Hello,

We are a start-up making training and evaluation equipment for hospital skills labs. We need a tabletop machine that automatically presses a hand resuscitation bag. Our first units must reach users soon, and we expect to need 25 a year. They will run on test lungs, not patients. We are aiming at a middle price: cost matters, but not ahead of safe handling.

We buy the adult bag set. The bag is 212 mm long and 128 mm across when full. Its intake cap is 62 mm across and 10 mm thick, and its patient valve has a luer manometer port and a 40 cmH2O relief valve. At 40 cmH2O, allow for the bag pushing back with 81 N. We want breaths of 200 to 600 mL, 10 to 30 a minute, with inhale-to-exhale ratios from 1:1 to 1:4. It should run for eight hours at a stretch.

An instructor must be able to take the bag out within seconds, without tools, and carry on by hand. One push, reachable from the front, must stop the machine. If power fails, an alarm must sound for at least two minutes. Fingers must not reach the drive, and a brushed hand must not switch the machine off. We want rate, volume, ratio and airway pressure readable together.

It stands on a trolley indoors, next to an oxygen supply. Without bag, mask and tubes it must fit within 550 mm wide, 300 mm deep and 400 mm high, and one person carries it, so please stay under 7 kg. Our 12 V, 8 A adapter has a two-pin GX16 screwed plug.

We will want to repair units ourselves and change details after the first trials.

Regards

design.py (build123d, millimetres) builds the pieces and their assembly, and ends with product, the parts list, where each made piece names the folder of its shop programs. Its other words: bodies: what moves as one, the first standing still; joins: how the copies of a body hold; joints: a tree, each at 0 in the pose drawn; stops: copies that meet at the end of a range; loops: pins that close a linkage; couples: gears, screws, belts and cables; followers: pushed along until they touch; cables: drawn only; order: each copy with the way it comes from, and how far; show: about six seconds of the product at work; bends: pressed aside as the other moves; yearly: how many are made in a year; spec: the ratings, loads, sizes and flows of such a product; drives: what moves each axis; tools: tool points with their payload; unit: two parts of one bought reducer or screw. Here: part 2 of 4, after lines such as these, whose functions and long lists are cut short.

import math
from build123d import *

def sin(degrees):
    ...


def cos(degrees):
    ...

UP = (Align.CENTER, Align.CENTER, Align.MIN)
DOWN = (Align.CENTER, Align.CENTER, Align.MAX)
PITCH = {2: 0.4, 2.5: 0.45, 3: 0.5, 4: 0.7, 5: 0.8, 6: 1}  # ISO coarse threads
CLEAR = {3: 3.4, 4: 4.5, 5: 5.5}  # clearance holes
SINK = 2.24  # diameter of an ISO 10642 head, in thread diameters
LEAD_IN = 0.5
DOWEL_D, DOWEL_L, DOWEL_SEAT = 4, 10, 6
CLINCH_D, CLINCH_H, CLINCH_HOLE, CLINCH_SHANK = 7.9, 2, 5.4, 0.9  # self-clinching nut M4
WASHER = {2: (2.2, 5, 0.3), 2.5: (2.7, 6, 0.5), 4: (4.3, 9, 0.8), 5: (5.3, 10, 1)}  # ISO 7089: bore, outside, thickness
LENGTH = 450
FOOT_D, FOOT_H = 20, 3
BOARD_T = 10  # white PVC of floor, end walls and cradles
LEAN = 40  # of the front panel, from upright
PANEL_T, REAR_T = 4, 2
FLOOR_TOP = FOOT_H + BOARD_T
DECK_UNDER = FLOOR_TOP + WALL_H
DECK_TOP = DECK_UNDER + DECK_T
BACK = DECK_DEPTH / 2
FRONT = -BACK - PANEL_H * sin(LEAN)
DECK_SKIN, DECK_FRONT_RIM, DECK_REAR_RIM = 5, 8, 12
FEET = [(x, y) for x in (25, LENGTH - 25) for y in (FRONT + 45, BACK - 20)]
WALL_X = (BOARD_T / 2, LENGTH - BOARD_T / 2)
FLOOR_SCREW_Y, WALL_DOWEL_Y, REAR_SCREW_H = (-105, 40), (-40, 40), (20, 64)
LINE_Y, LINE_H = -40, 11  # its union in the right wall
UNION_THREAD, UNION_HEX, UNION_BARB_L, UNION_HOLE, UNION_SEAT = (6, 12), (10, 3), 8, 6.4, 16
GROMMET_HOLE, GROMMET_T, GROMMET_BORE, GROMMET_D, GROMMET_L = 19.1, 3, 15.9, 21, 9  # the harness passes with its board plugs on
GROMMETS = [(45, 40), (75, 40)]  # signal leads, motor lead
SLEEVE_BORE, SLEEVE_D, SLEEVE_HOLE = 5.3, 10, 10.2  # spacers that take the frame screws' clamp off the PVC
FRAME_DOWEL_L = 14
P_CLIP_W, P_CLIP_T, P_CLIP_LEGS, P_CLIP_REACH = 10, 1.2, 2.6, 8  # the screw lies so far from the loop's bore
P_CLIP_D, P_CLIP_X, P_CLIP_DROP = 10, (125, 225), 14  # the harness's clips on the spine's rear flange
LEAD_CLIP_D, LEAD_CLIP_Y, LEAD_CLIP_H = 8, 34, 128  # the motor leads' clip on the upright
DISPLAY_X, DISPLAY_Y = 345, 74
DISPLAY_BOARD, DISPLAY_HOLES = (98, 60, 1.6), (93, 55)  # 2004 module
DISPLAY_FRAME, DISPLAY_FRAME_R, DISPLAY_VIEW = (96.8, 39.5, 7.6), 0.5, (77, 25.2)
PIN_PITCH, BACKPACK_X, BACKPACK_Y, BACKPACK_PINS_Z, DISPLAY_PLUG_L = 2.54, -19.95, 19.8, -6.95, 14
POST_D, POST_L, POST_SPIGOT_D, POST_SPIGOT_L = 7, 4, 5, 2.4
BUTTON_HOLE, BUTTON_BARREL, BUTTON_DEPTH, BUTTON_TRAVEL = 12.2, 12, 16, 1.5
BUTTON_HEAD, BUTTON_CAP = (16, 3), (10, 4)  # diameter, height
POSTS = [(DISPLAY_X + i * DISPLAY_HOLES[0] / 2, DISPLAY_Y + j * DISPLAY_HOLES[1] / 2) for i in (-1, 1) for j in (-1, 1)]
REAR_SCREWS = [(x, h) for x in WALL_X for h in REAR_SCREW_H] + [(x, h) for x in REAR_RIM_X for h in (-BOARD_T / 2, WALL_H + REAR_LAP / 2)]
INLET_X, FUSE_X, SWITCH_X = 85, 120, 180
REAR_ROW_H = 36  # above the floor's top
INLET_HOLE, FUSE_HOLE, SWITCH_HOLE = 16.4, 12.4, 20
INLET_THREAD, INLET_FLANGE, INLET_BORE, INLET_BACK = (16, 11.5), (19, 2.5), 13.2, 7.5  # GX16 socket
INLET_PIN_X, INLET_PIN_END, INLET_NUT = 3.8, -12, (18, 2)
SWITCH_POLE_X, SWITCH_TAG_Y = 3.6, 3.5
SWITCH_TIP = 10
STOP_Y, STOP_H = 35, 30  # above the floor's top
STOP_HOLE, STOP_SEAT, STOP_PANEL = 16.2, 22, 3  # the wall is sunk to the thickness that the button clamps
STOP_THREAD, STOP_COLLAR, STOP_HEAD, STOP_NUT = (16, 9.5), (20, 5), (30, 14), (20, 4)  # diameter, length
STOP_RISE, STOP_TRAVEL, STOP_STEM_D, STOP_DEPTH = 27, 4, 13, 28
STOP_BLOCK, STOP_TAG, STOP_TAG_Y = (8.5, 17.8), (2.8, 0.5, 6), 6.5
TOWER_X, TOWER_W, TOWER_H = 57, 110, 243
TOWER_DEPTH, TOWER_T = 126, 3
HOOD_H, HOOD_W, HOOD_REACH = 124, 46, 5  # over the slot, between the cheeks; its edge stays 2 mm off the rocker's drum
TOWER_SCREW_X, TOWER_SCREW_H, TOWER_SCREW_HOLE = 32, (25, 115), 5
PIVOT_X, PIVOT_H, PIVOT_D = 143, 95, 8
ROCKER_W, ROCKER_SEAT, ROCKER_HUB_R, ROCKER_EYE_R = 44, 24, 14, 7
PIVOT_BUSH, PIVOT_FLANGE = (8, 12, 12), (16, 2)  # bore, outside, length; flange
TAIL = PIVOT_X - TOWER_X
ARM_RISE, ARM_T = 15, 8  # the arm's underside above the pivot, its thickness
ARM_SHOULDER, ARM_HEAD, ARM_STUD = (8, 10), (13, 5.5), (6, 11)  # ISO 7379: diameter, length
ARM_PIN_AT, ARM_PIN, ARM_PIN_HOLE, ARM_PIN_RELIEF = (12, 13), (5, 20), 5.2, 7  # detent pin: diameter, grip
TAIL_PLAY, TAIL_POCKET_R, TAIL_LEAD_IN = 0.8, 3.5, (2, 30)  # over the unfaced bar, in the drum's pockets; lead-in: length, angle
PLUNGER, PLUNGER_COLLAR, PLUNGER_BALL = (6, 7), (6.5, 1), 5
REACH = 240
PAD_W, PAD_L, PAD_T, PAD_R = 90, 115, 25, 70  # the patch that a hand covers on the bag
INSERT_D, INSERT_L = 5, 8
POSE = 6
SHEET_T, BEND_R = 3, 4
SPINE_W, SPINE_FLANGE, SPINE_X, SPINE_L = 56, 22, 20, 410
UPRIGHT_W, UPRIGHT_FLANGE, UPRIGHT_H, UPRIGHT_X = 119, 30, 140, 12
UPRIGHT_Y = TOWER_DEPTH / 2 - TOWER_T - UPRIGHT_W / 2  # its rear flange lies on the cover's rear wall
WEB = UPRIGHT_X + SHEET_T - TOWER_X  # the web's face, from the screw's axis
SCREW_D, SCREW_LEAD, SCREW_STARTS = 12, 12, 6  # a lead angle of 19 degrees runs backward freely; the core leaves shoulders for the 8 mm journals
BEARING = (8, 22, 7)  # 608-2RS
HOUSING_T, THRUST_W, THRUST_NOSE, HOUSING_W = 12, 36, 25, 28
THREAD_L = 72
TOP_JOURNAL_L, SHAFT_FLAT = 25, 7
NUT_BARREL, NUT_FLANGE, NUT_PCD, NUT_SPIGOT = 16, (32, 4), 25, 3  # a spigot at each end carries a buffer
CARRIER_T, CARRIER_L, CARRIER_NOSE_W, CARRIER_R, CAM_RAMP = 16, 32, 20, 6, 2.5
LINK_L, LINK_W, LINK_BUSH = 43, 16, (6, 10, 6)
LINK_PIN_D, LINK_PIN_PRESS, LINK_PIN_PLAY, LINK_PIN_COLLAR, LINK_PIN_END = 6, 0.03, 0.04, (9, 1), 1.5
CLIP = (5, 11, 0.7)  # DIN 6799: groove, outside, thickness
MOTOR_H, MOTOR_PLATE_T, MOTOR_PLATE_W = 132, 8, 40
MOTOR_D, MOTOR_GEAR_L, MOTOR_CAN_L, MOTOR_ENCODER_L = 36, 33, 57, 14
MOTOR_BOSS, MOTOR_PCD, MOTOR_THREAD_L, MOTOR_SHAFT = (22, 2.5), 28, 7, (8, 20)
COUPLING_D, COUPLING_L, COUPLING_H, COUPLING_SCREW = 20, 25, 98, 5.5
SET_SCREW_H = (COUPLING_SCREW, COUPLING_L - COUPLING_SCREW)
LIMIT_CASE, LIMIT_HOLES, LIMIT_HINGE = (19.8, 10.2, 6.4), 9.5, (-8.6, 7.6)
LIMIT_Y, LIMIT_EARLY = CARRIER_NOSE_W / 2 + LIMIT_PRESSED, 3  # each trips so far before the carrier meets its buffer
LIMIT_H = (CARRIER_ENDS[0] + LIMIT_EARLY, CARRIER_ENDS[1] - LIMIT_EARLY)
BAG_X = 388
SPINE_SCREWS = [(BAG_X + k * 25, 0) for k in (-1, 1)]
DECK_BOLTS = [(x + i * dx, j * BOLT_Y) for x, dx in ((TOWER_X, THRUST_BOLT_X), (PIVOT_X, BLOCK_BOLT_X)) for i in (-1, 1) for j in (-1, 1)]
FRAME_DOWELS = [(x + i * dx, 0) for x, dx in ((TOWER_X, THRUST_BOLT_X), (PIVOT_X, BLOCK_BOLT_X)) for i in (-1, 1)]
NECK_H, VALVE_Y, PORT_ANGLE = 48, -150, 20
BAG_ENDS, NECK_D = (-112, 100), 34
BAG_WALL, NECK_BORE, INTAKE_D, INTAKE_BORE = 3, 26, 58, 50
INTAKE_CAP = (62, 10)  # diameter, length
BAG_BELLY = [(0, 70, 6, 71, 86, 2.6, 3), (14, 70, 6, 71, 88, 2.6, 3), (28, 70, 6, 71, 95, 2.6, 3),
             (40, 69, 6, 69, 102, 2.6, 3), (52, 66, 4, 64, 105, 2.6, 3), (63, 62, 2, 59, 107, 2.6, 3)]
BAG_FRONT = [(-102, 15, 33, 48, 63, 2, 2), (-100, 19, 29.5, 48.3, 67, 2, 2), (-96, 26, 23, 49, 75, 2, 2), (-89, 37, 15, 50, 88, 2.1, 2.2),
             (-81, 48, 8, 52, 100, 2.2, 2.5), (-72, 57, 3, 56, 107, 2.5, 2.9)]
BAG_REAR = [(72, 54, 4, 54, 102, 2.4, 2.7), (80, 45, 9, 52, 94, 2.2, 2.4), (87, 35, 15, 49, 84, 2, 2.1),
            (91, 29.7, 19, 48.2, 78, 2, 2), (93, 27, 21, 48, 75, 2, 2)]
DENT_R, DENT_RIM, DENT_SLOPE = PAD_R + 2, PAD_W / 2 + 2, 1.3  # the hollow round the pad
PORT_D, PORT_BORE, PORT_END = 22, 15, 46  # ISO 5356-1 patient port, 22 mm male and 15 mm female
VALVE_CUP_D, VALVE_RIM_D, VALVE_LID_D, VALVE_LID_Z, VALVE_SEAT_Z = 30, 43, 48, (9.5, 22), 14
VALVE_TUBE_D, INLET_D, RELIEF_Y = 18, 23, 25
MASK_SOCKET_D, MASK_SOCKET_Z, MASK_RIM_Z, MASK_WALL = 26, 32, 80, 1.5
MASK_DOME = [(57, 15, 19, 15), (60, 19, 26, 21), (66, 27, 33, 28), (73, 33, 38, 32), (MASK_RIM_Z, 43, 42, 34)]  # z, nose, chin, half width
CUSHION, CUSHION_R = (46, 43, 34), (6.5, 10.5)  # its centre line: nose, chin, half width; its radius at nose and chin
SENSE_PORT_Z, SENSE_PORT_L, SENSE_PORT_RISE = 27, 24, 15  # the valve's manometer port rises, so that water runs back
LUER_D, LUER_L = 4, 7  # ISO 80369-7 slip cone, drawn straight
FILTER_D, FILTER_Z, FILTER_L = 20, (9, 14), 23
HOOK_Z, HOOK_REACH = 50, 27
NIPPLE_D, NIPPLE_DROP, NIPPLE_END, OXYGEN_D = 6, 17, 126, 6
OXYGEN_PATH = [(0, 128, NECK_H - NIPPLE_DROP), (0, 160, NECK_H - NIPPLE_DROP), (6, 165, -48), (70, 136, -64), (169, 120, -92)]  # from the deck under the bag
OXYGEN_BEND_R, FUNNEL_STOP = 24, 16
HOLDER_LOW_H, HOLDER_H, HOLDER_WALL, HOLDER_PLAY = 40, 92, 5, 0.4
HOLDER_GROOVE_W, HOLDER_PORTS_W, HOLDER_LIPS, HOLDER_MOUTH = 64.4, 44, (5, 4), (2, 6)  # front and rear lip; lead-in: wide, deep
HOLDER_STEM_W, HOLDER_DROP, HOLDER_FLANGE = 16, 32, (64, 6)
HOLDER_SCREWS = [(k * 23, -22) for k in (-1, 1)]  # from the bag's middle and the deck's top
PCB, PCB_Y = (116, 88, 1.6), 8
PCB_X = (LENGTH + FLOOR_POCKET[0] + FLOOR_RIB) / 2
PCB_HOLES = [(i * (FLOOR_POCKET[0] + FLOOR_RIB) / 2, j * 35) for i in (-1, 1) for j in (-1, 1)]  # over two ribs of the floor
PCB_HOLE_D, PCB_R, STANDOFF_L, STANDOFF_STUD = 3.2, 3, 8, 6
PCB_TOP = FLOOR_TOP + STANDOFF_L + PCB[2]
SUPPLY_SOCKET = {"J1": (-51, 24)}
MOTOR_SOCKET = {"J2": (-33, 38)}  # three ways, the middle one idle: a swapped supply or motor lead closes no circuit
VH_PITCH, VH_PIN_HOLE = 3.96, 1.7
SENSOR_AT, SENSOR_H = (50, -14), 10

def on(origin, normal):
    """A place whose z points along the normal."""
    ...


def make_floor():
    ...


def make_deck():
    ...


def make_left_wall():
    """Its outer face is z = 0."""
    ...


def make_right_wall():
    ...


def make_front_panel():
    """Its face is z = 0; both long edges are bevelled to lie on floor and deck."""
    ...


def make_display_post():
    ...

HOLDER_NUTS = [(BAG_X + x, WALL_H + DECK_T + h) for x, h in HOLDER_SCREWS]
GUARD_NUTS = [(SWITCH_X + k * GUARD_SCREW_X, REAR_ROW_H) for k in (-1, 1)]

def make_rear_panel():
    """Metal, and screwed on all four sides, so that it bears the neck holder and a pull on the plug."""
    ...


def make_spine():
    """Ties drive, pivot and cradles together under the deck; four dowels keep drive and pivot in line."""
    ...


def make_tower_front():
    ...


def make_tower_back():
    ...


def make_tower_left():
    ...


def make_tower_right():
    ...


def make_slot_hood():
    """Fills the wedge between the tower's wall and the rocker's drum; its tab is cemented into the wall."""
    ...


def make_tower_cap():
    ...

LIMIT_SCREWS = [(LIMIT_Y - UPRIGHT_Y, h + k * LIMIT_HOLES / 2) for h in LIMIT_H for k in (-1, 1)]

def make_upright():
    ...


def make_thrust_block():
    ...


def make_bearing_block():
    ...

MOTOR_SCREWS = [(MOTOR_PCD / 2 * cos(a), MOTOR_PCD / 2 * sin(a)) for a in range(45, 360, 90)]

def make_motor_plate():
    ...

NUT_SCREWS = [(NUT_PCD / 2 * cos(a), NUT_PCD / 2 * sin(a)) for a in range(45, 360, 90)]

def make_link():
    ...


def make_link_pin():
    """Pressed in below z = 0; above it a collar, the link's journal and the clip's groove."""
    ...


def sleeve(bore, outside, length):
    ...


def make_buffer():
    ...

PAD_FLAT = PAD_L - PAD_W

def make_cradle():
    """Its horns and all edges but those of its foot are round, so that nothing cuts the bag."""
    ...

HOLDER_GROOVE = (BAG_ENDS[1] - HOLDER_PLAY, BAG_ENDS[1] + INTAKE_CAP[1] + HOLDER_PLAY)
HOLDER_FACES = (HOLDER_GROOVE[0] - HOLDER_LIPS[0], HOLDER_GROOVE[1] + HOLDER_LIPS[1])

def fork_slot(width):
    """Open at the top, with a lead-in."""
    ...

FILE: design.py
def make_neck_holder():
    """Its origin lies on the deck under the bag's middle. The groove keeps the bag from sliding, slewing and tipping; it lifts straight out."""
    r, stem, (flare, deep), (front, rear) = HOLDER_GROOVE_W / 2 + HOLDER_WALL, HOLDER_STEM_W / 2, HOLDER_MOUTH, HOLDER_GROOVE
    tip = HOLDER_LOW_H - r / sin(45)  # the flanks rise from the stem at 45 degrees
    with BuildSketch() as fork:
        with Locations((0, HOLDER_LOW_H)):
            Circle(r)
        Polygon((0, -HOLDER_DROP), (stem, -HOLDER_DROP), (stem, tip + stem), (r * cos(45), HOLDER_LOW_H - r * sin(45)), (r, HOLDER_LOW_H),
                (r, HOLDER_H), (0, HOLDER_H), align=None)
        mirror(about=Plane.YZ)
    slots = [(fork_slot(INTAKE_D + 2 * HOLDER_PLAY), HOLDER_FACES[0], front), (fork_slot(HOLDER_GROOVE_W), front, rear),
             (fork_slot(HOLDER_PORTS_W), rear, HOLDER_FACES[1])]
    with BuildPart() as holder:
        extrude(Plane.XZ.offset(-HOLDER_FACES[0]) * fork.sketch, HOLDER_FACES[1] - HOLDER_FACES[0], (0, 1, 0))
        for slot, start, end in slots:
            extrude(Plane.XZ.offset(-start) * slot, end - start, (0, 1, 0), mode=Mode.SUBTRACT)
        with BuildSketch(Plane.YZ):
            Polygon((front, HOLDER_H - deep), (rear, HOLDER_H - deep), (rear + flare, HOLDER_H), (front - flare, HOLDER_H), align=None)
        extrude(amount=HOLDER_GROOVE_W / 2, both=True, mode=Mode.SUBTRACT)
        with Locations((0, BACK, 0)):
            Box(HOLDER_STEM_W, HOLDER_FACES[0] - BACK, HOLDER_DROP, align=(Align.CENTER, Align.MIN, Align.MAX))
            Box(*HOLDER_FLANGE, HOLDER_DROP, align=(Align.CENTER, Align.MIN, Align.MAX))
        fillet(holder.edges().filter_by(Axis.Z).filter_by_position(Axis.Y, BACK + 1, BACK + HOLDER_FLANGE[1] + 1), HOLDER_FLANGE[1] / 2)
        with Locations(*[on((x, BACK, h), (0, 1, 0)) for x, h in HOLDER_SCREWS]):
            Cylinder(CLEAR[4] / 2, HOLDER_FLANGE[1], align=UP, mode=Mode.SUBTRACT)
    return holder.part


def make_controller_board():
    with BuildPart() as board:
        with BuildSketch():
            RectangleRounded(*PCB[:2], PCB_R)
        extrude(amount=PCB[2])
        with Locations(*PCB_HOLES):
            Hole(PCB_HOLE_D / 2)
        for socket, ways in ((SUPPLY_SOCKET, 2), (MOTOR_SOCKET, 3)):
            with Locations(*socket.values()), GridLocations(VH_PITCH, 0, ways, 1):
                Hole(VH_PIN_HOLE / 2)
    return board.part


# ---------------------------------------------------------------- bought: the resuscitator

DENT = (PIVOT_X - BAG_X + REACH * cos(POSE) + (ARM_RISE - PAD_T + PAD_R) * sin(POSE),
        PIVOT_H - REACH * sin(POSE) + (ARM_RISE - PAD_T + PAD_R) * cos(POSE) - PAD_R)  # x and height of the pad's lowest point
PAD_MID = PIVOT_X - BAG_X + REACH * cos(POSE) + ARM_RISE * sin(POSE)


def bag_section(row, inset):
    """One section of the bag, its top drawn down round the pad."""
    y, half, bottom, widest, top, full_below, full_above = row
    points = []
    for k in range(48):
        a = 7.5 * k - 90
        rise, power = (top - widest, full_above) if sin(a) > 0 else (widest - bottom, full_below)
        r = (abs(cos(a)) ** power + abs(sin(a)) ** power) ** (-1 / power)
        x, z = (half - inset) * r * cos(a), widest + (rise - inset) * r * sin(a)
        along = max(abs(y) - PAD_FLAT / 2, 0)
        reach, beyond = min(math.hypot(x - DENT[0], along), DENT_R - 1), max(math.hypot(x - PAD_MID, along) - DENT_RIM - inset, 0)
        dent = DENT[1] - inset + DENT_R - math.sqrt(DENT_R ** 2 - reach ** 2) + DENT_SLOPE * beyond
        blend = max(8 - abs(z - dent), 0) ** 2 / 32
        points.append((x, y, min(z, dent) - blend))
    return Wire([Edge.make_spline(points, periodic=True, parameters=list(range(49)))])


def make_bag():
    rows = BAG_FRONT + [(-y, *rest) for y, *rest in BAG_BELLY[:0:-1]] + BAG_BELLY + BAG_REAR
    necks = ((BAG_ENDS[0], 1, NECK_D, NECK_BORE), (BAG_ENDS[1], -1, INTAKE_D, INTAKE_BORE))
    with BuildPart() as bag:
        add(Solid.make_loft([bag_section(row, 0) for row in rows]))
        for y, way, d, bore in necks:
            with Locations(on((0, y, NECK_H), (0, way, 0))):
                Cylinder(d / 2, 13, align=UP)
        insets = [BAG_WALL * (1 + (row[0] / BAG_ENDS[1]) ** 4) for row in rows]  # deeper where the ends slope
        add(Solid.make_loft([bag_section(*pair) for pair in zip(rows, insets)]), mode=Mode.SUBTRACT)
        for y, way, d, bore in necks:
            with Locations(on((0, y, NECK_H), (0, way, 0))):
                Cylinder(bore / 2, 20, align=UP, mode=Mode.SUBTRACT)
    return bag.part


def turned(*outline):
    """An outline of (radius, z) turned about z."""
    with BuildPart() as part:
        with BuildSketch(Plane.XZ):
            Polygon(*outline, align=None)
        revolve(axis=Axis.Z)
    return part.part


def make_neck_connector():
    """Its flange lies on the bag's neck at z = 0; 23 mm bore."""
    bore, neck = INLET_D / 2, NECK_BORE / 2
    return turned((bore, -12), (neck, -12), (neck, 0), (NECK_D / 2 + 1, 0), (NECK_D / 2 + 1, 2.5), (neck + 1, 2.5), (neck + 1, 5), (bore, 5))


def make_valve_body():
    """z points to the patient, y to the bag."""
    cup, rim, run = VALVE_CUP_D / 2, VALVE_RIM_D / 2, BAG_ENDS[0] - VALVE_Y
    outside = turned((0, -12), (cup - 1, -12), (cup, -11), (cup, VALVE_LID_Z[0]), (rim, VALVE_LID_Z[0]), (rim, VALVE_SEAT_Z), (0, VALVE_SEAT_Z))
    with BuildPart() as body:
        add(outside)
        with Locations(on((0, 0, 0), (0, 1, 0))):
            Cylinder(VALVE_TUBE_D / 2, run, align=UP)
        with Locations(on((0, run - 6, 0), (0, 1, 0))):
            Cylinder(INLET_D / 2, 16, align=UP)
        with Locations((0, RELIEF_Y)):
            Cylinder(6.5, 15, align=DOWN)
            Cylinder(4, 15, align=DOWN, mode=Mode.SUBTRACT)
        with Locations((0, 0, VALVE_SEAT_Z)):
            CounterBoreHole(cup - 2, rim - 3, 2.5, VALVE_SEAT_Z + 10)
        with Locations(on((0, 0, 0), (0, 1, 0))):
            Cylinder(VALVE_TUBE_D / 2 - 1.5, run + 10, align=UP, mode=Mode.SUBTRACT)
    return body.part


def make_relief_valve():
    """Spring-loaded; opens at 40 cmH2O."""
    return turned((0, 6), (4, 6), (4, 0), (6.5, 0), (6.5, 3), (8, 3), (8, -4), (2, -4), (2, -6), (5, -6), (4.5, -7.5), (0, -8))


def make_duckbill():
    rim = VALVE_RIM_D / 2
    disc = turned((5.5, 0), (rim, 0), (rim, VALVE_LID_Z[1] - VALVE_SEAT_Z - 2), (rim - 2, VALVE_LID_Z[1] - VALVE_SEAT_Z - 2), (rim - 2, 1), (5.5, 1))
    with BuildPart() as bill:
        add(disc)
        for start, r, lips, mode in ((0.5, 6.5, (12, 1.4), Mode.ADD), (0, 5.8, (11, 0.3), Mode.SUBTRACT)):
            with BuildSketch(Plane.XY.offset(start)):
                Circle(r)
            with BuildSketch(Plane.XY.offset(15)):
                Ellipse(lips[0] / 2, lips[1] / 2)
            loft(mode=mode)
    return bill.part


SENSE_PORT = on((0, 0, SENSE_PORT_Z), (-sin(SENSE_PORT_RISE), cos(SENSE_PORT_RISE), 0))


def make_valve_lid():
    (low, high), lid, port, bore = VALVE_LID_Z, VALVE_LID_D / 2, PORT_D / 2, PORT_BORE / 2
    shell = turned((VALVE_RIM_D / 2, low), (lid, low), (lid, high - 1), (lid - 1, high), (port, high), (port, PORT_END), (bore, PORT_END),
                   (bore, VALVE_SEAT_Z + 2), (bore + 2, VALVE_SEAT_Z + 2), (bore + 2, high - 2), (VALVE_RIM_D / 2, high - 2))
    with BuildPart() as part:
        add(shell)
        with Locations((0, 0, low + 1)), PolarLocations(lid, 16, 11):
            Box(1.6, 2, high - low - 3, align=UP)  # grip ribs
        with BuildSketch(Plane.XY.offset(high)):
            for a in range(0, 360, 60):
                SlotArc(CenterArc((0, 0), port + 5, a, 35), 3)  # exhaust slots
        extrude(amount=-2, mode=Mode.SUBTRACT)
        with Locations(SENSE_PORT):  # manometer port, on the patient's side of the duckbill
            with Locations((0, 0, SENSE_PORT_L)):
                Cylinder(LUER_D / 2, SENSE_PORT_L - port + 1, align=DOWN)
            Cylinder(1, SENSE_PORT_L, align=UP, mode=Mode.SUBTRACT)
    return part.part


def make_line_filter():
    """Its mouth is z = 0. The membrane in its disc keeps water and germs out of the pressure line; it is left undrawn"""
    (low, high), r, socket = FILTER_Z, FILTER_D / 2, (LUER_D - 0.02) / 2
    return turned((socket, 0), (3.2, 0), (3.2, low), (r - 1, low + 1), (r, low + 1), (r, high - 1), (r - 1, high - 1), (1.5, high), (1.5, FILTER_L - 4),
                  (1.9, FILTER_L - 4), (1.4, FILTER_L), (1, FILTER_L), (1, high - 1.5), (r - 1.5, high - 2), (r - 1.5, low + 2), (socket, low + 1.5))


def egg(a, nose, chin, half):
    """A point of the mask's outline; a = 0 is the chin, on +x."""
    return (chin - nose) / 2 + (chin + nose) / 2 * cos(a), half * sin(a) * (1 + 0.25 * cos(a))


def mask_section(z, nose, chin, half, inset):
    return Wire([Edge.make_spline([(*egg(a, nose - inset, chin - inset, half - inset), z) for a in range(0, 360, 20)], periodic=True, parameters=list(range(19)))])


def make_mask_shell():
    inner = [(MASK_DOME[0][0] + MASK_WALL, *MASK_DOME[0][1:]), *MASK_DOME[1:]]
    with BuildPart() as shell:
        add(Solid.make_loft([mask_section(*row, 0) for row in MASK_DOME]))
        with Locations((0, 0, MASK_SOCKET_Z)):
            Cylinder(MASK_SOCKET_D / 2, MASK_DOME[1][0] - MASK_SOCKET_Z, align=UP)
        add(Solid.make_loft([mask_section(*row, 2 * MASK_WALL) for row in inner]), mode=Mode.SUBTRACT)
        Cylinder(PORT_D / 2, MASK_DOME[1][0], align=UP, mode=Mode.SUBTRACT)
    return shell.part


def make_mask_cushion():
    """An air-filled rim, thin at the nose and full at the chin."""
    rings = []
    for a in range(0, 181, 15):
        r = CUSHION_R[0] + (CUSHION_R[1] - CUSHION_R[0]) * (1 + cos(a)) / 2
        here, ahead, behind = (Vector(*egg(b, *CUSHION), MASK_RIM_Z + 0.8 * r) for b in (a, a + 1, a - 1))
        rings.append(Wire.make_circle(r, Plane(here, (0, 0, -1), Vector((ahead - behind).X, (ahead - behind).Y))))
    with BuildPart() as cushion:
        add(Solid.make_loft(rings))
        split(bisect_by=Plane.XY.offset(MASK_RIM_Z))
        mirror(about=Plane.XZ)
    return cushion.part


def make_hook_ring():
    """Takes the head strap."""
    ring = sleeve(MASK_SOCKET_D, MASK_SOCKET_D + 7, 6)
    with BuildPart() as prong:
        with BuildSketch(Plane.XZ):
            Polygon((MASK_SOCKET_D / 2 + 2, 1.5), (HOOK_REACH - 2, -4), (HOOK_REACH + 1, -3), (HOOK_REACH + 1, 5), (HOOK_REACH - 1.5, 5),
                    (HOOK_REACH - 1.5, -1), (MASK_SOCKET_D / 2 + 2, 4.5), align=None)
        extrude(amount=1.5, both=True)
    with BuildPart() as hooks:
        add(ring)
        with PolarLocations(0, 4):
            add(prong.part)
    return hooks.part


def make_intake_valve():
    """Its cap lies on the bag's rear neck at z = 0; 25 mm reservoir port, 6 mm oxygen nipple."""
    neck, cap, end = INTAKE_BORE / 2, INTAKE_CAP[0] / 2, INTAKE_CAP[1]
    shell = turned((0, -10), (neck, -10), (neck, 0), (cap, 0), (cap, end - 2), (cap - 2, end), (0, end), (0, 8), (neck - 2, 8), (neck - 2, -8), (0, -8))
    with BuildPart() as valve:
        add(shell)
        for y, d, bore, top in ((9, 25, 21, 30), (-NIPPLE_DROP, NIPPLE_D, 3.5, NIPPLE_END - BAG_ENDS[1])):
            with Locations((0, y, 8)):
                Cylinder(d / 2, top - 8, align=UP)
                Cylinder(bore / 2, top, align=UP, mode=Mode.SUBTRACT)
        with Locations((0, 0, -10)), PolarLocations(11, 6):
            Cylinder(4.5, 2, align=UP, mode=Mode.SUBTRACT)  # ports under the flap
        with Locations((0, 0, 1)), PolarLocations(cap, 24):
            Box(1.4, 2, 6, align=UP)  # grip ribs
    return valve.part


def make_intake_flap():
    return turned((0, 0), (18, 0), (18, -0.8), (2.5, -0.8), (2.5, -2.5), (0, -2.5))


def make_oxygen_funnel():
    """Pushes onto the intake's nipple; the tube is bonded into its narrow end."""
    return turned((NIPPLE_D / 2, 0), (4.5, 0), (4.5, 10), (3.8, 22), (3.05, 22), (3.05, FUNNEL_STOP), (2, FUNNEL_STOP), (2, 15), (NIPPLE_D / 2, 15))


def make_oxygen_tube():
    """From the funnel down behind the base and out to the right; the rest of its length is left off."""
    with BuildPart() as tube:
        with BuildLine() as path:
            FilletPolyline(*OXYGEN_PATH, radius=OXYGEN_BEND_R)
        with BuildSketch(Plane(OXYGEN_PATH[0], z_dir=(0, 1, 0))):
            Circle(OXYGEN_D / 2)
            Circle(2, mode=Mode.SUBTRACT)
        sweep(path=path.line)
    return tube.part


# ---------------------------------------------------------------- bought: drive parts

def make_gearbox():
    with BuildPart() as box:
        Cylinder(MOTOR_D / 2, MOTOR_GEAR_L, align=DOWN)
        chamfer(box.edges().filter_by(GeomType.CIRCLE), 0.4)
        with Locations(*MOTOR_SCREWS):
            Hole(3 / 2, MOTOR_THREAD_L)
        Cylinder(MOTOR_BOSS[0] / 2, MOTOR_BOSS[1], align=UP)
        Cylinder(MOTOR_SHAFT[0] / 2 + 0.1, 2 * MOTOR_THREAD_L, mode=Mode.SUBTRACT)
    return box.part


def make_motor():
    with BuildPart() as motor:
        Cylinder(MOTOR_D / 2 - 0.1, MOTOR_CAN_L, align=DOWN)
        fillet(motor.edges().group_by(Axis.Z)[0], 1)
    return motor.part


MOTOR_PLUG_Y = 24


def make_encoder():
    with BuildPart() as encoder:
        Cylinder(MOTOR_D / 2 - 2, MOTOR_ENCODER_L, align=DOWN)
        fillet(encoder.edges().group_by(Axis.Z)[0], 1)
        with Locations((0, -MOTOR_PLUG_Y / 2, -MOTOR_ENCODER_L / 2)):
            Box(16, MOTOR_PLUG_Y, 6)  # six-way plug: motor, supply and two Hall channels
    return encoder.part


def make_motor_shaft():
    d, length = MOTOR_SHAFT
    with BuildPart() as shaft:
        with Locations((0, 0, -MOTOR_THREAD_L)):
            Cylinder(d / 2, length + MOTOR_THREAD_L, align=UP)
        chamfer(shaft.edges().group_by(Axis.Z)[-1], 0.4)
        with Locations((SHAFT_FLAT, 0, length)):
            Box(d, d, 15, align=DOWN, mode=Mode.SUBTRACT)
    return shaft.part


def make_coupling():
    with BuildPart() as coupling:
        Cylinder(COUPLING_D / 2, COUPLING_L, align=UP)
        chamfer(coupling.edges().filter_by(GeomType.CIRCLE), 0.5)
        Hole(MOTOR_SHAFT[0] / 2)
        for k in range(4):
            with Locations(Location((0, 0, COUPLING_L / 2 + 1.6 * (k - 1.5)), (0, 0, 90 * k))), Locations((-5, 0)):
                Box(COUPLING_D, COUPLING_D, 0.5, mode=Mode.SUBTRACT)  # slits that let it flex
        with Locations(*[on((0, 0, z), (1, 0, 0)) for z in SET_SCREW_H]):
            Cylinder(4 / 2, COUPLING_D, align=UP, mode=Mode.SUBTRACT)
    return coupling.part


def make_lead_screw():
    """Tr12 x 12 (P2), its thread from z = 0."""
    with BuildPart() as screw:
        with Locations((0, 0, -BEARING[2])):
            Cylinder(BEARING[0] / 2, BEARING[2] + THREAD_L + TOP_JOURNAL_L, align=UP)
        Cylinder(SCREW_D / 2, THREAD_L, align=UP)
        chamfer(screw.edges().group_by(Axis.Z)[0] + screw.edges().group_by(Axis.Z)[-1], 0.5)
        with Locations((SHAFT_FLAT, 0, THREAD_L + TOP_JOURNAL_L)):
            Box(BEARING[0], BEARING[0], 11, align=DOWN, mode=Mode.SUBTRACT)
    return screw.part


NUT_ENDS = (-NUT_FLANGE[1] - NUT_SPIGOT, CARRIER_T + NUT_SPIGOT)


def make_lead_nut():
    with BuildPart() as nut:
        with Locations((0, 0, NUT_ENDS[0])):
            Cylinder(NUT_BARREL / 2, NUT_ENDS[1] - NUT_ENDS[0], align=UP)
        chamfer(nut.edges().filter_by(GeomType.CIRCLE), LEAD_IN)
        Cylinder(NUT_FLANGE[0] / 2, NUT_FLANGE[1], align=DOWN)
        Hole(SCREW_D / 2 + 0.05)
        with Locations(*NUT_SCREWS):
            Hole(3 / 2)  # M3
    return nut.part


def make_pin(d, length):
    with BuildPart() as pin:
        Cylinder(d / 2, length, align=UP)
        chamfer(pin.edges().filter_by(GeomType.CIRCLE), 0.4)
    return pin.part


def make_pivot_bush():
    bore, outside, length = PIVOT_BUSH
    with BuildPart() as bush:
        Cylinder(outside / 2, length - PIVOT_FLANGE[1], align=DOWN)
        chamfer(bush.edges().group_by(Axis.Z)[0], 0.4)
        Cylinder(PIVOT_FLANGE[0] / 2, PIVOT_FLANGE[1], align=UP)
        Hole(bore / 2)
    return bush.part


ARM_SCREW_NECK = (4.6, 2.6)


def make_arm_screw():
    """Its shoulder seats on z = 0."""
    (d, length), (head, high), (stud, stud_l), (neck, neck_l) = ARM_SHOULDER, ARM_HEAD, ARM_STUD, ARM_SCREW_NECK
    blank = turned((0, -stud_l), (stud / 2 - 0.6, -stud_l), (stud / 2, 0.6 - stud_l), (stud / 2, -neck_l), (neck / 2, -neck_l), (neck / 2, 0), (d / 2, 0),
                   (d / 2, length), (head / 2, length), (head / 2, length + high - 0.5), (head / 2 - 0.5, length + high), (0, length + high))
    with BuildPart() as screw:
        add(blank)
        with BuildSketch(Plane.XY.offset(length + high)):
            RegularPolygon(4 / 2, 6, major_radius=False)
        extrude(amount=-3.3, mode=Mode.SUBTRACT)
    return screw.part


ARM_PIN_EYE_Z, RING_D, RING_WIRE = 7.3, 22, 1.5


def make_arm_pin():
    """Its shoulder seats on z = 0; a sprung ball stands out behind its grip."""
    d, grip = ARM_PIN
    blank = turned((0, -grip - 6), (d / 2 - 0.8, -grip - 6), (d / 2, -grip - 5.2), (d / 2, 0), (4, 0), (4, 2), (d / 2, 2), (d / 2, 10), (0, 10))
    with BuildPart() as pin:
        add(blank)
        with Locations((0, 0, 2)), GridLocations(d + 3, 0, 2, 1):
            Box(d, d, 8, align=UP, mode=Mode.SUBTRACT)  # flats at the eye
        with Locations(on((0, 0, ARM_PIN_EYE_Z), (1, 0, 0))):
            Hole(1.2)
        with Locations((d / 2 - 0.55, 0, -grip - 1)):
            Sphere(1)
    return pin.part


def make_arm_pin_ring():
    """Upright in the pin's eye."""
    with BuildPart() as ring:
        with Locations(on((0, 0, ARM_PIN_EYE_Z + (RING_D - RING_WIRE) / 2), (0, 1, 0))):
            Torus((RING_D - RING_WIRE) / 2, RING_WIRE / 2)
    return ring.part


def make_plunger():
    """Its collar's face is z = 0."""
    (d, length), (collar, collar_t) = PLUNGER, PLUNGER_COLLAR
    body = turned((0, -length), (d / 2 - LEAD_IN, -length), (d / 2, LEAD_IN - length), (d / 2, -collar_t), (collar / 2, -collar_t), (collar / 2, 0), (0, 0))
    with BuildPart() as plunger:
        add(body)
        with Locations((0, 0, TAIL_PLAY - PLUNGER_BALL / 2)):
            Sphere(PLUNGER_BALL / 2)
    return plunger.part


def make_e_clip():
    """DIN 6799 E-clip, open toward +x."""
    groove, outside, thickness = CLIP
    with BuildPart() as clip:
        Cylinder(outside / 2, thickness, align=UP)
        Hole(groove / 2)
        Box(outside, 0.82 * groove, thickness, align=(Align.MIN, Align.CENTER, Align.MIN), mode=Mode.SUBTRACT)
    return clip.part


# ---------------------------------------------------------------- bought: electrics

def make_display_board():
    with BuildPart() as board:
        Box(*DISPLAY_BOARD, align=DOWN)
        with GridLocations(*DISPLAY_HOLES, 2, 2):
            Hole(1.5)
        with Locations((BACKPACK_X, DISPLAY_HOLES[1] / 2)), GridLocations(PIN_PITCH, 0, 16, 1):
            Hole(0.5)
    return board.part


def make_display_frame():
    w, h, t = DISPLAY_FRAME
    with BuildPart() as frame:
        Box(w, h, t, align=UP)
        fillet(frame.edges().filter_by(Axis.Z), DISPLAY_FRAME_R)
        Box(w - 1, h - 1, t - 0.5, align=UP, mode=Mode.SUBTRACT)
        Box(*DISPLAY_VIEW, t, align=UP, mode=Mode.SUBTRACT)
    return frame.part


def make_display_screen():
    w, h, t = DISPLAY_FRAME
    with BuildPart() as screen:
        Box(w - 1, h - 1, t - 0.5, align=UP)
    return screen.part


def make_display_backpack():
    x, y, z = BACKPACK_X, BACKPACK_Y, -DISPLAY_BOARD[2] - 2.5
    with BuildPart() as backpack:
        with Locations((x, DISPLAY_HOLES[1] / 2, z)):
            Box(40.6, 2.5, 2.5, align=UP)  # pin strip
        with Locations((x, DISPLAY_HOLES[1] / 2, -3.4)), GridLocations(PIN_PITCH, 0, 16, 1):
            Box(0.6, 0.6, 8.2)
        with Locations((x, y, z)):
            Box(41.5, 19, 1.6, align=DOWN)
        with Locations((x + 7, y - 1, z - 1.6)):
            Box(6.5, 6.5, 4.8, align=DOWN)  # contrast trimmer
        with Locations((x + 7, y - 1, z - 6.4)):
            Cylinder(1.8, 0.8, mode=Mode.SUBTRACT)
        with Locations((x - 6, y - 1, z - 1.6)):
            Box(7.5, 10.3, 2.4, align=DOWN)
        with Locations((x - 18.5, y, BACKPACK_PINS_Z), (x + 19, y - 3, BACKPACK_PINS_Z)):
            Box(2.5, 4 * PIN_PITCH, 2.5)
        with Locations((x - 24, y, BACKPACK_PINS_Z)), GridLocations(0, PIN_PITCH, 1, 4):
            Box(9, 0.6, 0.6)  # ground, supply, data, clock
    return backpack.part


def make_display_plug():
    """Its mouth is z = 0."""
    with BuildPart() as plug:
        Box(4 * PIN_PITCH, PIN_PITCH, DISPLAY_PLUG_L, align=UP)
        with GridLocations(PIN_PITCH, 0, 4, 1):
            Box(0.56, 0.56, 8, align=UP, mode=Mode.SUBTRACT)  # sprung contacts
    return plug.part


def tags(places, z, size):
    """Solder tags that hang from z."""
    with Locations(*[(x, y, z) for x, y in places]):
        Box(*size, align=DOWN)


def make_button_body():
    with BuildPart() as body:
        Cylinder(BUTTON_HEAD[0] / 2, BUTTON_HEAD[1], align=UP)
        chamfer(body.edges().sort_by(Axis.Z)[-1], 1)
        Cylinder(BUTTON_BARREL / 2, 11, align=DOWN)
        Cylinder(BUTTON_BARREL / 2 - 1, BUTTON_DEPTH, align=DOWN)
        tags([(-2.5, 0), (2.5, 0)], -BUTTON_DEPTH, (0.5, 2.2, 5))
        with Locations((0, 0, BUTTON_HEAD[1])):
            Hole(BUTTON_CAP[0] / 2 + 0.1, 2.5 + BUTTON_TRAVEL)
    return body.part


def make_button_cap():
    with BuildPart() as cap:
        with Locations((0, 0, BUTTON_HEAD[1] - 2.5)):
            Cylinder(BUTTON_CAP[0] / 2, 2.5 + BUTTON_CAP[1], align=UP)
        fillet(cap.edges().sort_by(Axis.Z)[-1], 2)
    return cap.part


def make_panel_nut(d, flats, height):
    with BuildPart() as nut:
        with BuildSketch():
            RegularPolygon(flats / 2, 6, major_radius=False)
            Circle(d / 2, mode=Mode.SUBTRACT)
        extrude(amount=-height)
    return nut.part


def make_inlet():
    """Its flange lies on the panel's back at z = 0; the adapter's keyed plug is screwed onto it."""
    (d, front), (flange, flange_t), bore = INLET_THREAD, INLET_FLANGE, INLET_BORE / 2
    blank = turned((bore, -INLET_BACK), (d / 2, -INLET_BACK), (d / 2, -flange_t), (flange / 2, -flange_t), (flange / 2, 0), (d / 2, 0),
                   (d / 2, front - 0.4), (d / 2 - 0.4, front), (bore, front))
    with BuildPart() as shell:
        add(blank)
        with Locations((0, bore)):
            Box(2.2, 1.2, front, align=UP, mode=Mode.SUBTRACT)  # key slot
    return shell.part


def make_inlet_insert():
    with BuildPart() as insert:
        with Locations((0, 0, -INLET_BACK)):
            Cylinder(INLET_BORE / 2, INLET_BACK + 1, align=UP)
        with GridLocations(2 * INLET_PIN_X, 0, 2, 1):
            Hole(1.03)
    return insert.part


def make_inlet_pins():
    with BuildPart() as pins:
        with Locations((0, 0, INLET_PIN_END)), GridLocations(2 * INLET_PIN_X, 0, 2, 1):
            Cylinder(1, INLET_THREAD[1] - 2 - INLET_PIN_END, align=UP)
            Cylinder(0.64, 4, align=UP, mode=Mode.SUBTRACT)  # solder cups
        chamfer(pins.edges().group_by(Axis.Z)[-1], 0.4)
    return pins.part


def make_inlet_nut():
    with BuildPart() as nut:
        with BuildSketch(Plane.XY.offset(REAR_T)):
            RegularPolygon(INLET_NUT[0] / 2, 6, major_radius=False)
            Circle(INLET_THREAD[0] / 2 + 0.04, mode=Mode.SUBTRACT)
        extrude(amount=INLET_NUT[1])
    return nut.part


def make_fuse_holder():
    with BuildPart() as body:
        Cylinder(7.5, 3, align=UP)
        Cylinder(6, 11, align=DOWN)
        Cylinder(5, 26, align=DOWN)
        with Locations((0, 0, 3)):
            Cylinder(6, 8, align=UP)  # screw cap, which holds the fuse
            with PolarLocations(6.2, 12):
                Cylinder(0.7, 8, align=UP, mode=Mode.SUBTRACT)
        tags([(-3, 0), (3, 0)], -26, (0.5, 3, 6))
    return body.part


def make_stop_body():
    with BuildPart() as body:
        Cylinder(STOP_COLLAR[0] / 2, STOP_COLLAR[1], align=UP)
        fillet(body.edges().group_by(Axis.Z)[-1], 1.2)
        Cylinder(STOP_THREAD[0] / 2, STOP_THREAD[1], align=DOWN)
        with Locations((0, 0, STOP_COLLAR[1])):
            Hole(STOP_STEM_D / 2 + 0.15, STOP_TRAVEL + 1)
    return body.part


def make_stop_head():
    d, height = STOP_HEAD
    with BuildPart() as head:
        with Locations((0, 0, STOP_RISE)):
            Cylinder(d / 2, height, align=DOWN)
        fillet(head.edges().group_by(Axis.Z)[-1], height / 2)
        fillet(head.edges().group_by(Axis.Z)[0], 1.5)
        with Locations((0, 0, STOP_COLLAR[1] - 1)):
            Cylinder(STOP_STEM_D / 2, height, align=UP)
    return head.part


def make_stop_nut():
    with BuildPart() as nut:
        Cylinder(STOP_NUT[0] / 2, STOP_NUT[1], align=DOWN)
        with PolarLocations(STOP_NUT[0] / 2, 12):
            Hole(1)
        Hole(STOP_THREAD[0] / 2)
    return nut.part

def make_stop_contacts():
    """It clips onto the body's end, and comes off with its leads."""
    with BuildPart() as contacts:
        with Locations((0, 0, -STOP_THREAD[1])):
            Box(STOP_COLLAR[0], STOP_COLLAR[0], 6, align=DOWN)
            fillet(contacts.edges().filter_by(Axis.Z), 2)
            Box(*STOP_BLOCK, STOP_DEPTH - STOP_THREAD[1], align=DOWN)
        tags([(0, k * STOP_TAG_Y) for k in (-1, 1)], -STOP_DEPTH, STOP_TAG)
    return contacts.part


def make_switch_body():
    r = SWITCH_HOLE / 2 - 0.15
    with BuildPart() as body:
        Cylinder(11.5, 2, align=UP)
        fillet(body.edges().group_by(Axis.Z)[-1], 1)
        Cylinder(r, 14, align=DOWN)
        with BuildSketch(Plane.XZ):
            Polygon((r - 1, -REAR_T), (r + 0.15, -REAR_T), (r + 0.8, -REAR_T - 0.4), (r - 0.2, -13), (r - 1, -13), align=None)
            mirror(about=Plane.YZ)
        extrude(amount=2.5, both=True)  # sprung wings
        Sphere(8.5, mode=Mode.SUBTRACT)
        tags([(i * SWITCH_POLE_X, j * SWITCH_TAG_Y) for i in (-1, 1) for j in (-1, 1)], -14, (4.8, 0.8, 8))
    return body.part


def make_switch_rocker():
    with BuildPart() as rocker:
        Sphere(8.3)
        with Locations((0, 0, -4)):
            Box(20, 20, 10, align=DOWN, mode=Mode.SUBTRACT)
        for side, align in ((1, Align.MIN), (-1, Align.MAX)):
            with Locations(Location((0, 0, 1.8), (side * SWITCH_TIP, 0, 0))):
                Box(25, 25, 16, align=(Align.CENTER, align, Align.MIN), mode=Mode.SUBTRACT)
    return rocker.part


LIMIT_TAGS, LIMIT_TAG_END = (-8, 0.8, 8), -9.3


def make_limit_case():
    length, height, thickness = LIMIT_CASE
    with BuildPart() as case:
        with Locations((0, height / 2 - 2.9)):
            Box(length, height, thickness, align=UP)
        chamfer(case.edges().filter_by(Axis.Z), 0.4)
        with GridLocations(LIMIT_HOLES, 0, 2, 1):
            Hole(2.35 / 2)
        with Locations((-2.5, 5.9, thickness / 2)):
            Box(2.9, 2.8, 2.1, mode=Mode.SUBTRACT)  # the plunger's guide
        with Locations((*LIMIT_HINGE, thickness / 2)):
            Cylinder(0.65, 3.8, mode=Mode.SUBTRACT)
    return case.part


def make_limit_tags():
    middle = LIMIT_CASE[2] / 2
    with BuildPart() as terminals:
        with Locations(*[(x, LIMIT_TAG_END, middle) for x in LIMIT_TAGS]):
            Box(0.5, 6.4, 3.2, align=(Align.CENTER, Align.MIN, Align.CENTER))
        with Locations(on((0, LIMIT_TAG_END + 2.2, middle), (1, 0, 0))):
            Hole(0.8)  # eyes for the wires
    return terminals.part


def make_limit_lever():
    middle = LIMIT_CASE[2] / 2
    with BuildPart() as lever:
        with Locations(Location((*LIMIT_HINGE, middle), (0, 0, 12.5))):
            Cylinder(0.6, 3.6)
            with Locations((8, 0)):
                Box(16, 0.3, 3.6)
            with Locations((16, 2, 1.65), (16, 2, -1.65)):
                Box(2, 4.3, 0.3)
            with Locations((16, 3.4)):
                Cylinder(2.4, 3)  # roller
        with Locations(Location((-2.5, 7.6, middle), (90, 0, 0))):
            Cylinder(1, 2.6)  # plunger
    return lever.part


def make_socket(length, width, height, plugged):
    with BuildPart() as socket:
        Box(length, width, height, align=UP)
        with Locations((0, 0, height)):
            Box(length - 1.6, width - 1.6, height - 2, align=DOWN, mode=Mode.SUBTRACT)
            with Locations((0, -width / 2)):
                Box(2, 2, height - 2, align=DOWN, mode=Mode.SUBTRACT)  # key slot
    return socket.part


def make_plug(length, width, height, plugged):
    with BuildPart() as plug:
        with Locations((0, 0, 2)):
            Box(length - 1.56, width - 1.6, plugged - 2, align=UP)  # a light grip in its socket
            with Locations((0, 0.8 - width / 2)):
                Box(1.8, 1.4, plugged - 2, align=UP)  # key
    return plug.part


def make_pressure_sensor():
    with BuildPart() as sensor:
        Box(7, 7, 3.5, align=UP)
        Cylinder(1.6, SENSOR_H, align=UP)
        with Locations((0, 0, SENSOR_H)):
            Hole(0.5, SENSOR_H - 2)
    return sensor.part


def make_grommet():
    """A nylon bushing; two sprung fingers catch under the deck."""
    bore, r = GROMMET_BORE / 2, GROMMET_HOLE / 2 - 0.05
    body = turned((bore, -GROMMET_L), (r - 0.5, -GROMMET_L), (r, 1 - GROMMET_L), (r, 0), (GROMMET_D / 2, 0),
                  (GROMMET_D / 2, 1), (r, 1.6), (bore + 0.6, 1.6), (bore, 1))
    with BuildPart() as grommet:
        add(body)
        with BuildSketch(Plane.XZ):
            Polygon((r - 1, -GROMMET_T), (r + 0.5, -GROMMET_T), (r - 0.4, 1 - GROMMET_L), (r - 1, 1 - GROMMET_L), align=None)
            mirror(about=Plane.YZ)
        extrude(amount=1.5, both=True)
        with GridLocations(0, 4, 1, 2):
            Box(GROMMET_D, 0.8, GROMMET_L - 2, align=DOWN, mode=Mode.SUBTRACT)
    return grommet.part


def make_cable_clip(d):
    r, b = (d + P_CLIP_T) / 2, 1 + P_CLIP_T / 2  # to the middle of the band: the loop, the upper leg's bend
    loop_z, leg_z, screw_x = r + P_CLIP_T / 2, P_CLIP_LEGS - P_CLIP_T / 2, d / 2 + P_CLIP_REACH
    fall = math.degrees(math.asin((loop_z - leg_z - b) / (r + b)))
    bend_x, end = (r + b) * cos(fall), screw_x + P_CLIP_W / 2
    with BuildPart() as band:
        with BuildLine(Plane.XZ) as path:
            Line((end, P_CLIP_T / 2), (0, P_CLIP_T / 2))
            CenterArc((0, loop_z), r, -90, -270 - fall)
            CenterArc((bend_x, leg_z + b), b, 180 - fall, 90 + fall)
            Line((bend_x, leg_z), (end, leg_z))
        with BuildSketch(Plane((end, 0, P_CLIP_T / 2), (0, 1, 0), (-1, 0, 0))):
            Rectangle(P_CLIP_W, P_CLIP_T)
        sweep(path=path.line)
        with Locations((screw_x, 0)):
            Hole(4.4 / 2)
        fillet(band.edges().filter_by(Axis.Z).group_by(Axis.X)[-1], 0.4 * P_CLIP_W)
    return band.part


def make_union():
    """Its hexagon bears on z = 0; a barb at each end takes tube of 3 mm bore."""
    (d, length), (flats, height) = UNION_THREAD, UNION_HEX
    barb = turned((0, 0), (1.5, 0), (1.5, UNION_BARB_L / 2), (1.9, UNION_BARB_L / 2), (1.4, UNION_BARB_L), (0, UNION_BARB_L))
    with BuildPart() as union:
        with BuildSketch():
            RegularPolygon(flats / 2, 6, major_radius=False)
        extrude(amount=height)
        Cylinder(d / 2, length, align=DOWN)
        with Locations((0, 0, height), on((0, 0, -length), (0, 0, -1))):
            add(barb)
        Hole(1)
    return union.part


def make_standoff():
    flats, undercut = 5.5, 1.5 * PITCH[3]
    with BuildPart() as standoff:
        Cylinder(0.59 * flats, STANDOFF_L, align=UP)
        chamfer(standoff.edges().filter_by(GeomType.CIRCLE), 0.08 * flats)
        with BuildSketch():
            RegularPolygon(flats / 2, 6, major_radius=False, rotation=30)
        extrude(amount=STANDOFF_L, mode=Mode.INTERSECT)
        with Locations((0, 0, STANDOFF_L)):
            Hole(3 / 2, STANDOFF_L - 2)
        Cylinder(3 / 2 - 0.65 * PITCH[3], undercut, align=DOWN)
        with Locations((0, 0, -undercut)):
            Cylinder(3 / 2, STANDOFF_STUD - undercut, align=DOWN)
        chamfer(standoff.edges().group_by(Axis.Z)[0], 0.6 * PITCH[3])
    return standoff.part


# ---------------------------------------------------------------- bought: fasteners

HEX_KEY = {2: 1.5, 2.5: 2, 3: 2.5, 4: 3, 5: 4}
CAP_HEAD = {2: 3.8, 2.5: 4.5, 3: 5.5, 4: 7, 5: 8.5}


def make_screw(standard, d, length):
    """The face that bears on the work is z = 0; a countersunk or set screw has its top there."""
    r, tip = d / 2, 0.12 * d
    head, top, key = {"ISO4762": ([(r, 0), (CAP_HEAD[d] / 2, 0), (CAP_HEAD[d] / 2, 0.9 * d), (CAP_HEAD[d] / 2 - 0.1 * d, d)], d, HEX_KEY[d]),
                      "ISO7380": ([(r, 0), (0.95 * d, 0), (0.95 * d, 0.08 * d), (0.86 * d, 0.22 * d), (0.65 * d, 0.42 * d), (0.4 * d, 0.55 * d)], 0.55 * d, 0.63 * d),
                      "ISO10642": ([(r, r - SINK * r), (SINK * r, 0)], 0, 0.62 * d),
                      "ISO4026": ([(r, 0)], 0, r)}[standard]
    blank = turned((0, -length), (r - tip, -length), (r, tip - length), *head, (0, top))
    with BuildPart() as screw:
        add(blank)
        with BuildSketch(Plane.XY.offset(top)):
            RegularPolygon(key / 2, 6, major_radius=False)
        extrude(amount=-0.45 * d, mode=Mode.SUBTRACT)
    return screw.part


def make_nut(d, flats, height, collar=0):
    with BuildPart() as nut:
        with BuildSketch():
            RegularPolygon(flats / 2, 6, major_radius=False)
        extrude(amount=height)
        if collar:
            Cylinder(flats / 2 - 0.3, height + collar, align=UP)  # nylon insert
        Hole(d / 2)
    return nut.part


def make_clinch_nut():
    with BuildPart() as nut:
        Cylinder(CLINCH_D / 2, CLINCH_H, align=UP)
        Cylinder(CLINCH_HOLE / 2, CLINCH_SHANK, align=DOWN)
        Hole(4 / 2)
    return nut.part


def make_insert():
    with BuildPart() as insert:
        Cylinder(INSERT_D / 2, INSERT_L, align=DOWN)
        Hole(4 / 2)
    return insert.part


def make_foot():
    with BuildPart() as foot:
        Cone(0.42 * FOOT_D, FOOT_D / 2, FOOT_H, align=DOWN)
    return foot.part



def frame(origin, x, z):
    return Plane(origin, x, z).location


def on_axis(height, flipped=False):
    """On the lead screw's axis, so high above the deck."""
    return Location((TOWER_X, 0, DECK_TOP + height), (180 * flipped, 0, 0))


def on_rear(x):
    return frame((x, BACK, FLOOR_TOP + REAR_ROW_H), LEFT, AFT)


def on_board(at):
    return Location((PCB_X + at[0], PCB_Y + at[1], PCB_TOP))


def slope(height):
    """The arm's slope toward the bag with the carrier so high."""
    span = math.hypot(TAIL, PIVOT_H - height)
    return math.degrees(math.acos((TAIL ** 2 + span ** 2 - LINK_L ** 2) / (2 * TAIL * span)) - math.acos(TAIL / span))


RIGHT, LEFT, AFT, FORE, ABOVE, BELOW = (1, 0, 0), (-1, 0, 0), (0, 1, 0), (0, -1, 0), (0, 0, 1), (0, 0, -1)
SIDES = (-1, 1)
PIVOT = (PIVOT_X, 0, DECK_TOP + PIVOT_H)
TAIL_PIN = (PIVOT_X - TAIL * cos(POSE), 0, PIVOT[2] + TAIL * sin(POSE))
LINK_RUN = TAIL_PIN[0] - TOWER_X
LINK_RISE = math.sqrt(LINK_L ** 2 - LINK_RUN ** 2)
CARRIER_H = TAIL_PIN[2] - LINK_RISE - DECK_TOP
LINK_Y = ROCKER_W / 2 + LINK_PIN_COLLAR[1]
PANEL_OUT, ARM_UP, PORT_OUT = (0, -cos(LEAN), sin(LEAN)), (sin(POSE), 0, cos(POSE)), (cos(PORT_ANGLE), 0, sin(PORT_ANGLE))
ARM_OUT = (cos(POSE), 0, -sin(POSE))
SKIN_UNDER = DECK_TOP - DECK_SKIN

LEVER = Location(PIVOT, (0, POSE, 0))
PANEL = frame((0, FRONT, FLOOR_TOP), RIGHT, PANEL_OUT)
DISPLAY = PANEL * Location((DISPLAY_X, DISPLAY_Y, -PANEL_T - POST_L))
DISPLAY_PLUG = DISPLAY * frame((BACKPACK_X - 21, BACKPACK_Y, BACKPACK_PINS_Z), AFT, LEFT)
VALVE = frame((BAG_X, VALVE_Y, DECK_TOP + NECK_H), (sin(PORT_ANGLE), 0, -cos(PORT_ANGLE)), PORT_OUT)
INTAKE = frame((BAG_X, BAG_ENDS[1], DECK_TOP + NECK_H), LEFT, AFT)
MOTOR = on_axis(MOTOR_H, True)
CARRIER = on_axis(CARRIER_H)
ARM_PIN_PLACE = LEVER * Location((*ARM_PIN_AT, ARM_RISE + ARM_T))
FILTER = VALVE * SENSE_PORT * Location((0, 0, SENSE_PORT_L - LUER_L))
INLET_PLACE = on_rear(INLET_X) * Location((0, 0, -REAR_T))
HOLDER_SEATS, GUARD_SEATS = ([on((x, BACK, FLOOR_TOP + h), AFT) for x, h in nuts] for nuts in (HOLDER_NUTS, GUARD_NUTS))
STOP_PLACE = frame((BOARD_T - STOP_PANEL, STOP_Y, FLOOR_TOP + STOP_H), FORE, LEFT)
LINKS = [frame((TOWER_X, k * LINK_Y, DECK_TOP + CARRIER_H), (LINK_RUN, 0, LINK_RISE), (0, k, 0)) for k in SIDES]
LINK_PINS = [frame((x, k * ROCKER_W / 2, z), LEFT, (0, k, 0)) for x, _, z in ((TOWER_X, 0, DECK_TOP + CARRIER_H), TAIL_PIN) for k in SIDES]
LIMITS = [frame((TOWER_X + WEB + LIMIT_CASE[2], LIMIT_Y, DECK_TOP + LIMIT_H[0]), BELOW, LEFT), frame((TOWER_X + WEB, LIMIT_Y, DECK_TOP + LIMIT_H[1]), ABOVE, RIGHT)]
CLIP_SEATS = [*[frame((x, SPINE_W / 2, SKIN_UNDER - P_CLIP_DROP), ABOVE, AFT) for x in P_CLIP_X],
              frame((TOWER_X + WEB, LEAD_CLIP_Y, DECK_TOP + LEAD_CLIP_H), FORE, RIGHT)]
*P_CLIPS, LEAD_CLIP = [place * Location((-d / 2 - P_CLIP_REACH, 0, 0)) for place, d in zip(CLIP_SEATS, (P_CLIP_D, P_CLIP_D, LEAD_CLIP_D))]
COVER_SEATS = [on((TOWER_SCREW_X, TOWER_DEPTH / 2 - TOWER_T, DECK_TOP + h), AFT) for h in TOWER_SCREW_H]
LIMIT_SEATS = [on((UPRIGHT_X, UPRIGHT_Y + y, DECK_TOP + h), LEFT) for y, h in LIMIT_SCREWS]
DISPLAY_SEATS = [PANEL * on((x, y, -PANEL_T - POST_L - DISPLAY_BOARD[2]), BELOW) for x, y in POSTS]
UNION = on((LENGTH - UNION_HEX[1], LINE_Y, FLOOR_TOP + LINE_H), RIGHT)
BEARING_PLACES = [on_axis(HOUSING_T - BEARING[2]), on_axis(HOUSING_T + THREAD_L)]

if __name__ == "__main__":
    post, cradle, link, link_pin, buffer = make_display_post(), make_cradle(), make_link(), make_link_pin(), make_buffer()
    dowel, foot, grommet, standoff, clip = make_pin(DOWEL_D, DOWEL_L), make_foot(), make_grommet(), make_standoff(), make_e_clip()
    pivot_bush, link_bush, insert = make_pivot_bush(), sleeve(*LINK_BUSH), make_insert()
    inner_ring, outer_ring = sleeve(BEARING[0], 12.5, BEARING[2]), sleeve(12.6, *BEARING[1:])
    button, button_cap, button_nut = make_button_body(), make_button_cap(), make_panel_nut(BUTTON_BARREL, 14, 3)
    limit_case, limit_lever, limit_tags = make_limit_case(), make_limit_lever(), make_limit_tags()
    cable_clip, clinch_nut, washer = make_cable_clip(P_CLIP_D), make_clinch_nut(), sleeve(*WASHER[4])
    assembly = Compound(children=[
        Location((0, 0, DECK_UNDER)) * make_deck(),  # Deck-1
        Location((0, 0, FOOT_H)) * make_floor(),  # Floor-1
        frame((0, 0, FLOOR_TOP), AFT, RIGHT) * make_left_wall(),  # Left wall-1
        frame((LENGTH - BOARD_T, 0, FLOOR_TOP), AFT, RIGHT) * make_right_wall(),  # Right wall-1
        PANEL * make_front_panel(),  # Front panel-1
        frame((0, BACK, FLOOR_TOP), RIGHT, FORE) * make_rear_panel(),  # Rear panel-1
        frame((SPINE_X, 0, SKIN_UNDER), AFT, BELOW) * make_spine(),  # Spine-1
        *[Location((x, y, DECK_UNDER - DOWEL_L / 2)) * dowel for x in WALL_X for y in WALL_DOWEL_Y],  # Dowel
        *[Location((x, y, FOOT_H)) * foot for x, y in FEET],  # Foot
        *[on((x, y, FOOT_H), BELOW) * make_screw("ISO10642", 3, 20) for x in WALL_X for y in FLOOR_SCREW_Y],  # Floor screw
        *[on((x, BACK, FLOOR_TOP + h), AFT) * make_screw("ISO7380", 3, 12) for x, h in REAR_SCREWS],  # Rear screw
        *[Location((x, y, DECK_TOP)) * make_screw("ISO10642", 4, 16) for x, y in SPINE_SCREWS],  # Spine screw
        *[on((x, y, SKIN_UNDER - SHEET_T), BELOW) * make_nut(4, 7, 3.2, 1.8) for x, y in SPINE_SCREWS],  # Spine nut
        *[on((x, y, SKIN_UNDER - SHEET_T), BELOW) * make_screw("ISO4762", 5, 20) for x, y in DECK_BOLTS],  # Frame screw
        *[Location((x, y, SKIN_UNDER)) * sleeve(SLEEVE_BORE, SLEEVE_D, DECK_SKIN) for x, y in DECK_BOLTS],  # Frame sleeve
        *[on((x, y, DECK_TOP + DOWEL_SEAT - 0.5), BELOW) * make_pin(DOWEL_D, FRAME_DOWEL_L) for x, y in FRAME_DOWELS],  # Frame dowel
        *[Location((x, y, DECK_TOP)) * grommet for x, y in GROMMETS],  # Grommet
        *[place * cable_clip for place in P_CLIPS],  # Cable clip
        LEAD_CLIP * make_cable_clip(LEAD_CLIP_D),  # Lead clip-1
        *[place * on((0, 0, -SHEET_T), BELOW) * clinch_nut for place in CLIP_SEATS + COVER_SEATS],  # Clinch nut
        *[place * Location((0, 0, P_CLIP_LEGS)) * washer for place in CLIP_SEATS],  # Washer
        *[place * Location((0, 0, P_CLIP_LEGS + WASHER[4][2])) * make_screw("ISO7380", 4, 10) for place in CLIP_SEATS],  # Clip screw
        UNION * make_union(),  # Union-1
        UNION * on((0, 0, UNION_HEX[1] - BOARD_T), BELOW) * make_nut(UNION_THREAD[0], *UNION_HEX),  # Union nut-1

        frame((TOWER_X, TOWER_T - TOWER_DEPTH / 2, DECK_TOP), RIGHT, FORE) * make_tower_front(),  # Tower front-1
        frame((TOWER_X, TOWER_DEPTH / 2, DECK_TOP), RIGHT, FORE) * make_tower_back(),  # Tower back-1
        frame((TOWER_X - TOWER_W / 2, 0, DECK_TOP), AFT, RIGHT) * make_tower_left(),  # Tower left-1
        frame((TOWER_X + TOWER_W / 2 - TOWER_T, 0, DECK_TOP), AFT, RIGHT) * make_tower_right(),  # Tower right-1
        Location((TOWER_X + TOWER_W / 2, 0, DECK_TOP + HOOD_H)) * make_slot_hood(),  # Slot hood-1
        Location((TOWER_X, TOWER_T - TOWER_DEPTH / 2, DECK_TOP + TOWER_H - TOWER_T)) * make_tower_cap(),  # Tower cap-1
        *[place * Location((0, 0, TOWER_T)) * washer for place in COVER_SEATS],  # Washer
        *[place * Location((0, 0, TOWER_T + WASHER[4][2])) * make_screw("ISO7380", 4, 10) for place in COVER_SEATS],  # Cover screw

        frame((UPRIGHT_X, UPRIGHT_Y, DECK_TOP), AFT, RIGHT) * make_upright(),  # Upright-1
        on_axis(0) * make_thrust_block(),  # Thrust block-1
        on_axis(2 * HOUSING_T + THREAD_L, True) * make_bearing_block(),  # Bearing block-1
        on_axis(MOTOR_H - MOTOR_PLATE_T) * make_motor_plate(),  # Motor plate-1
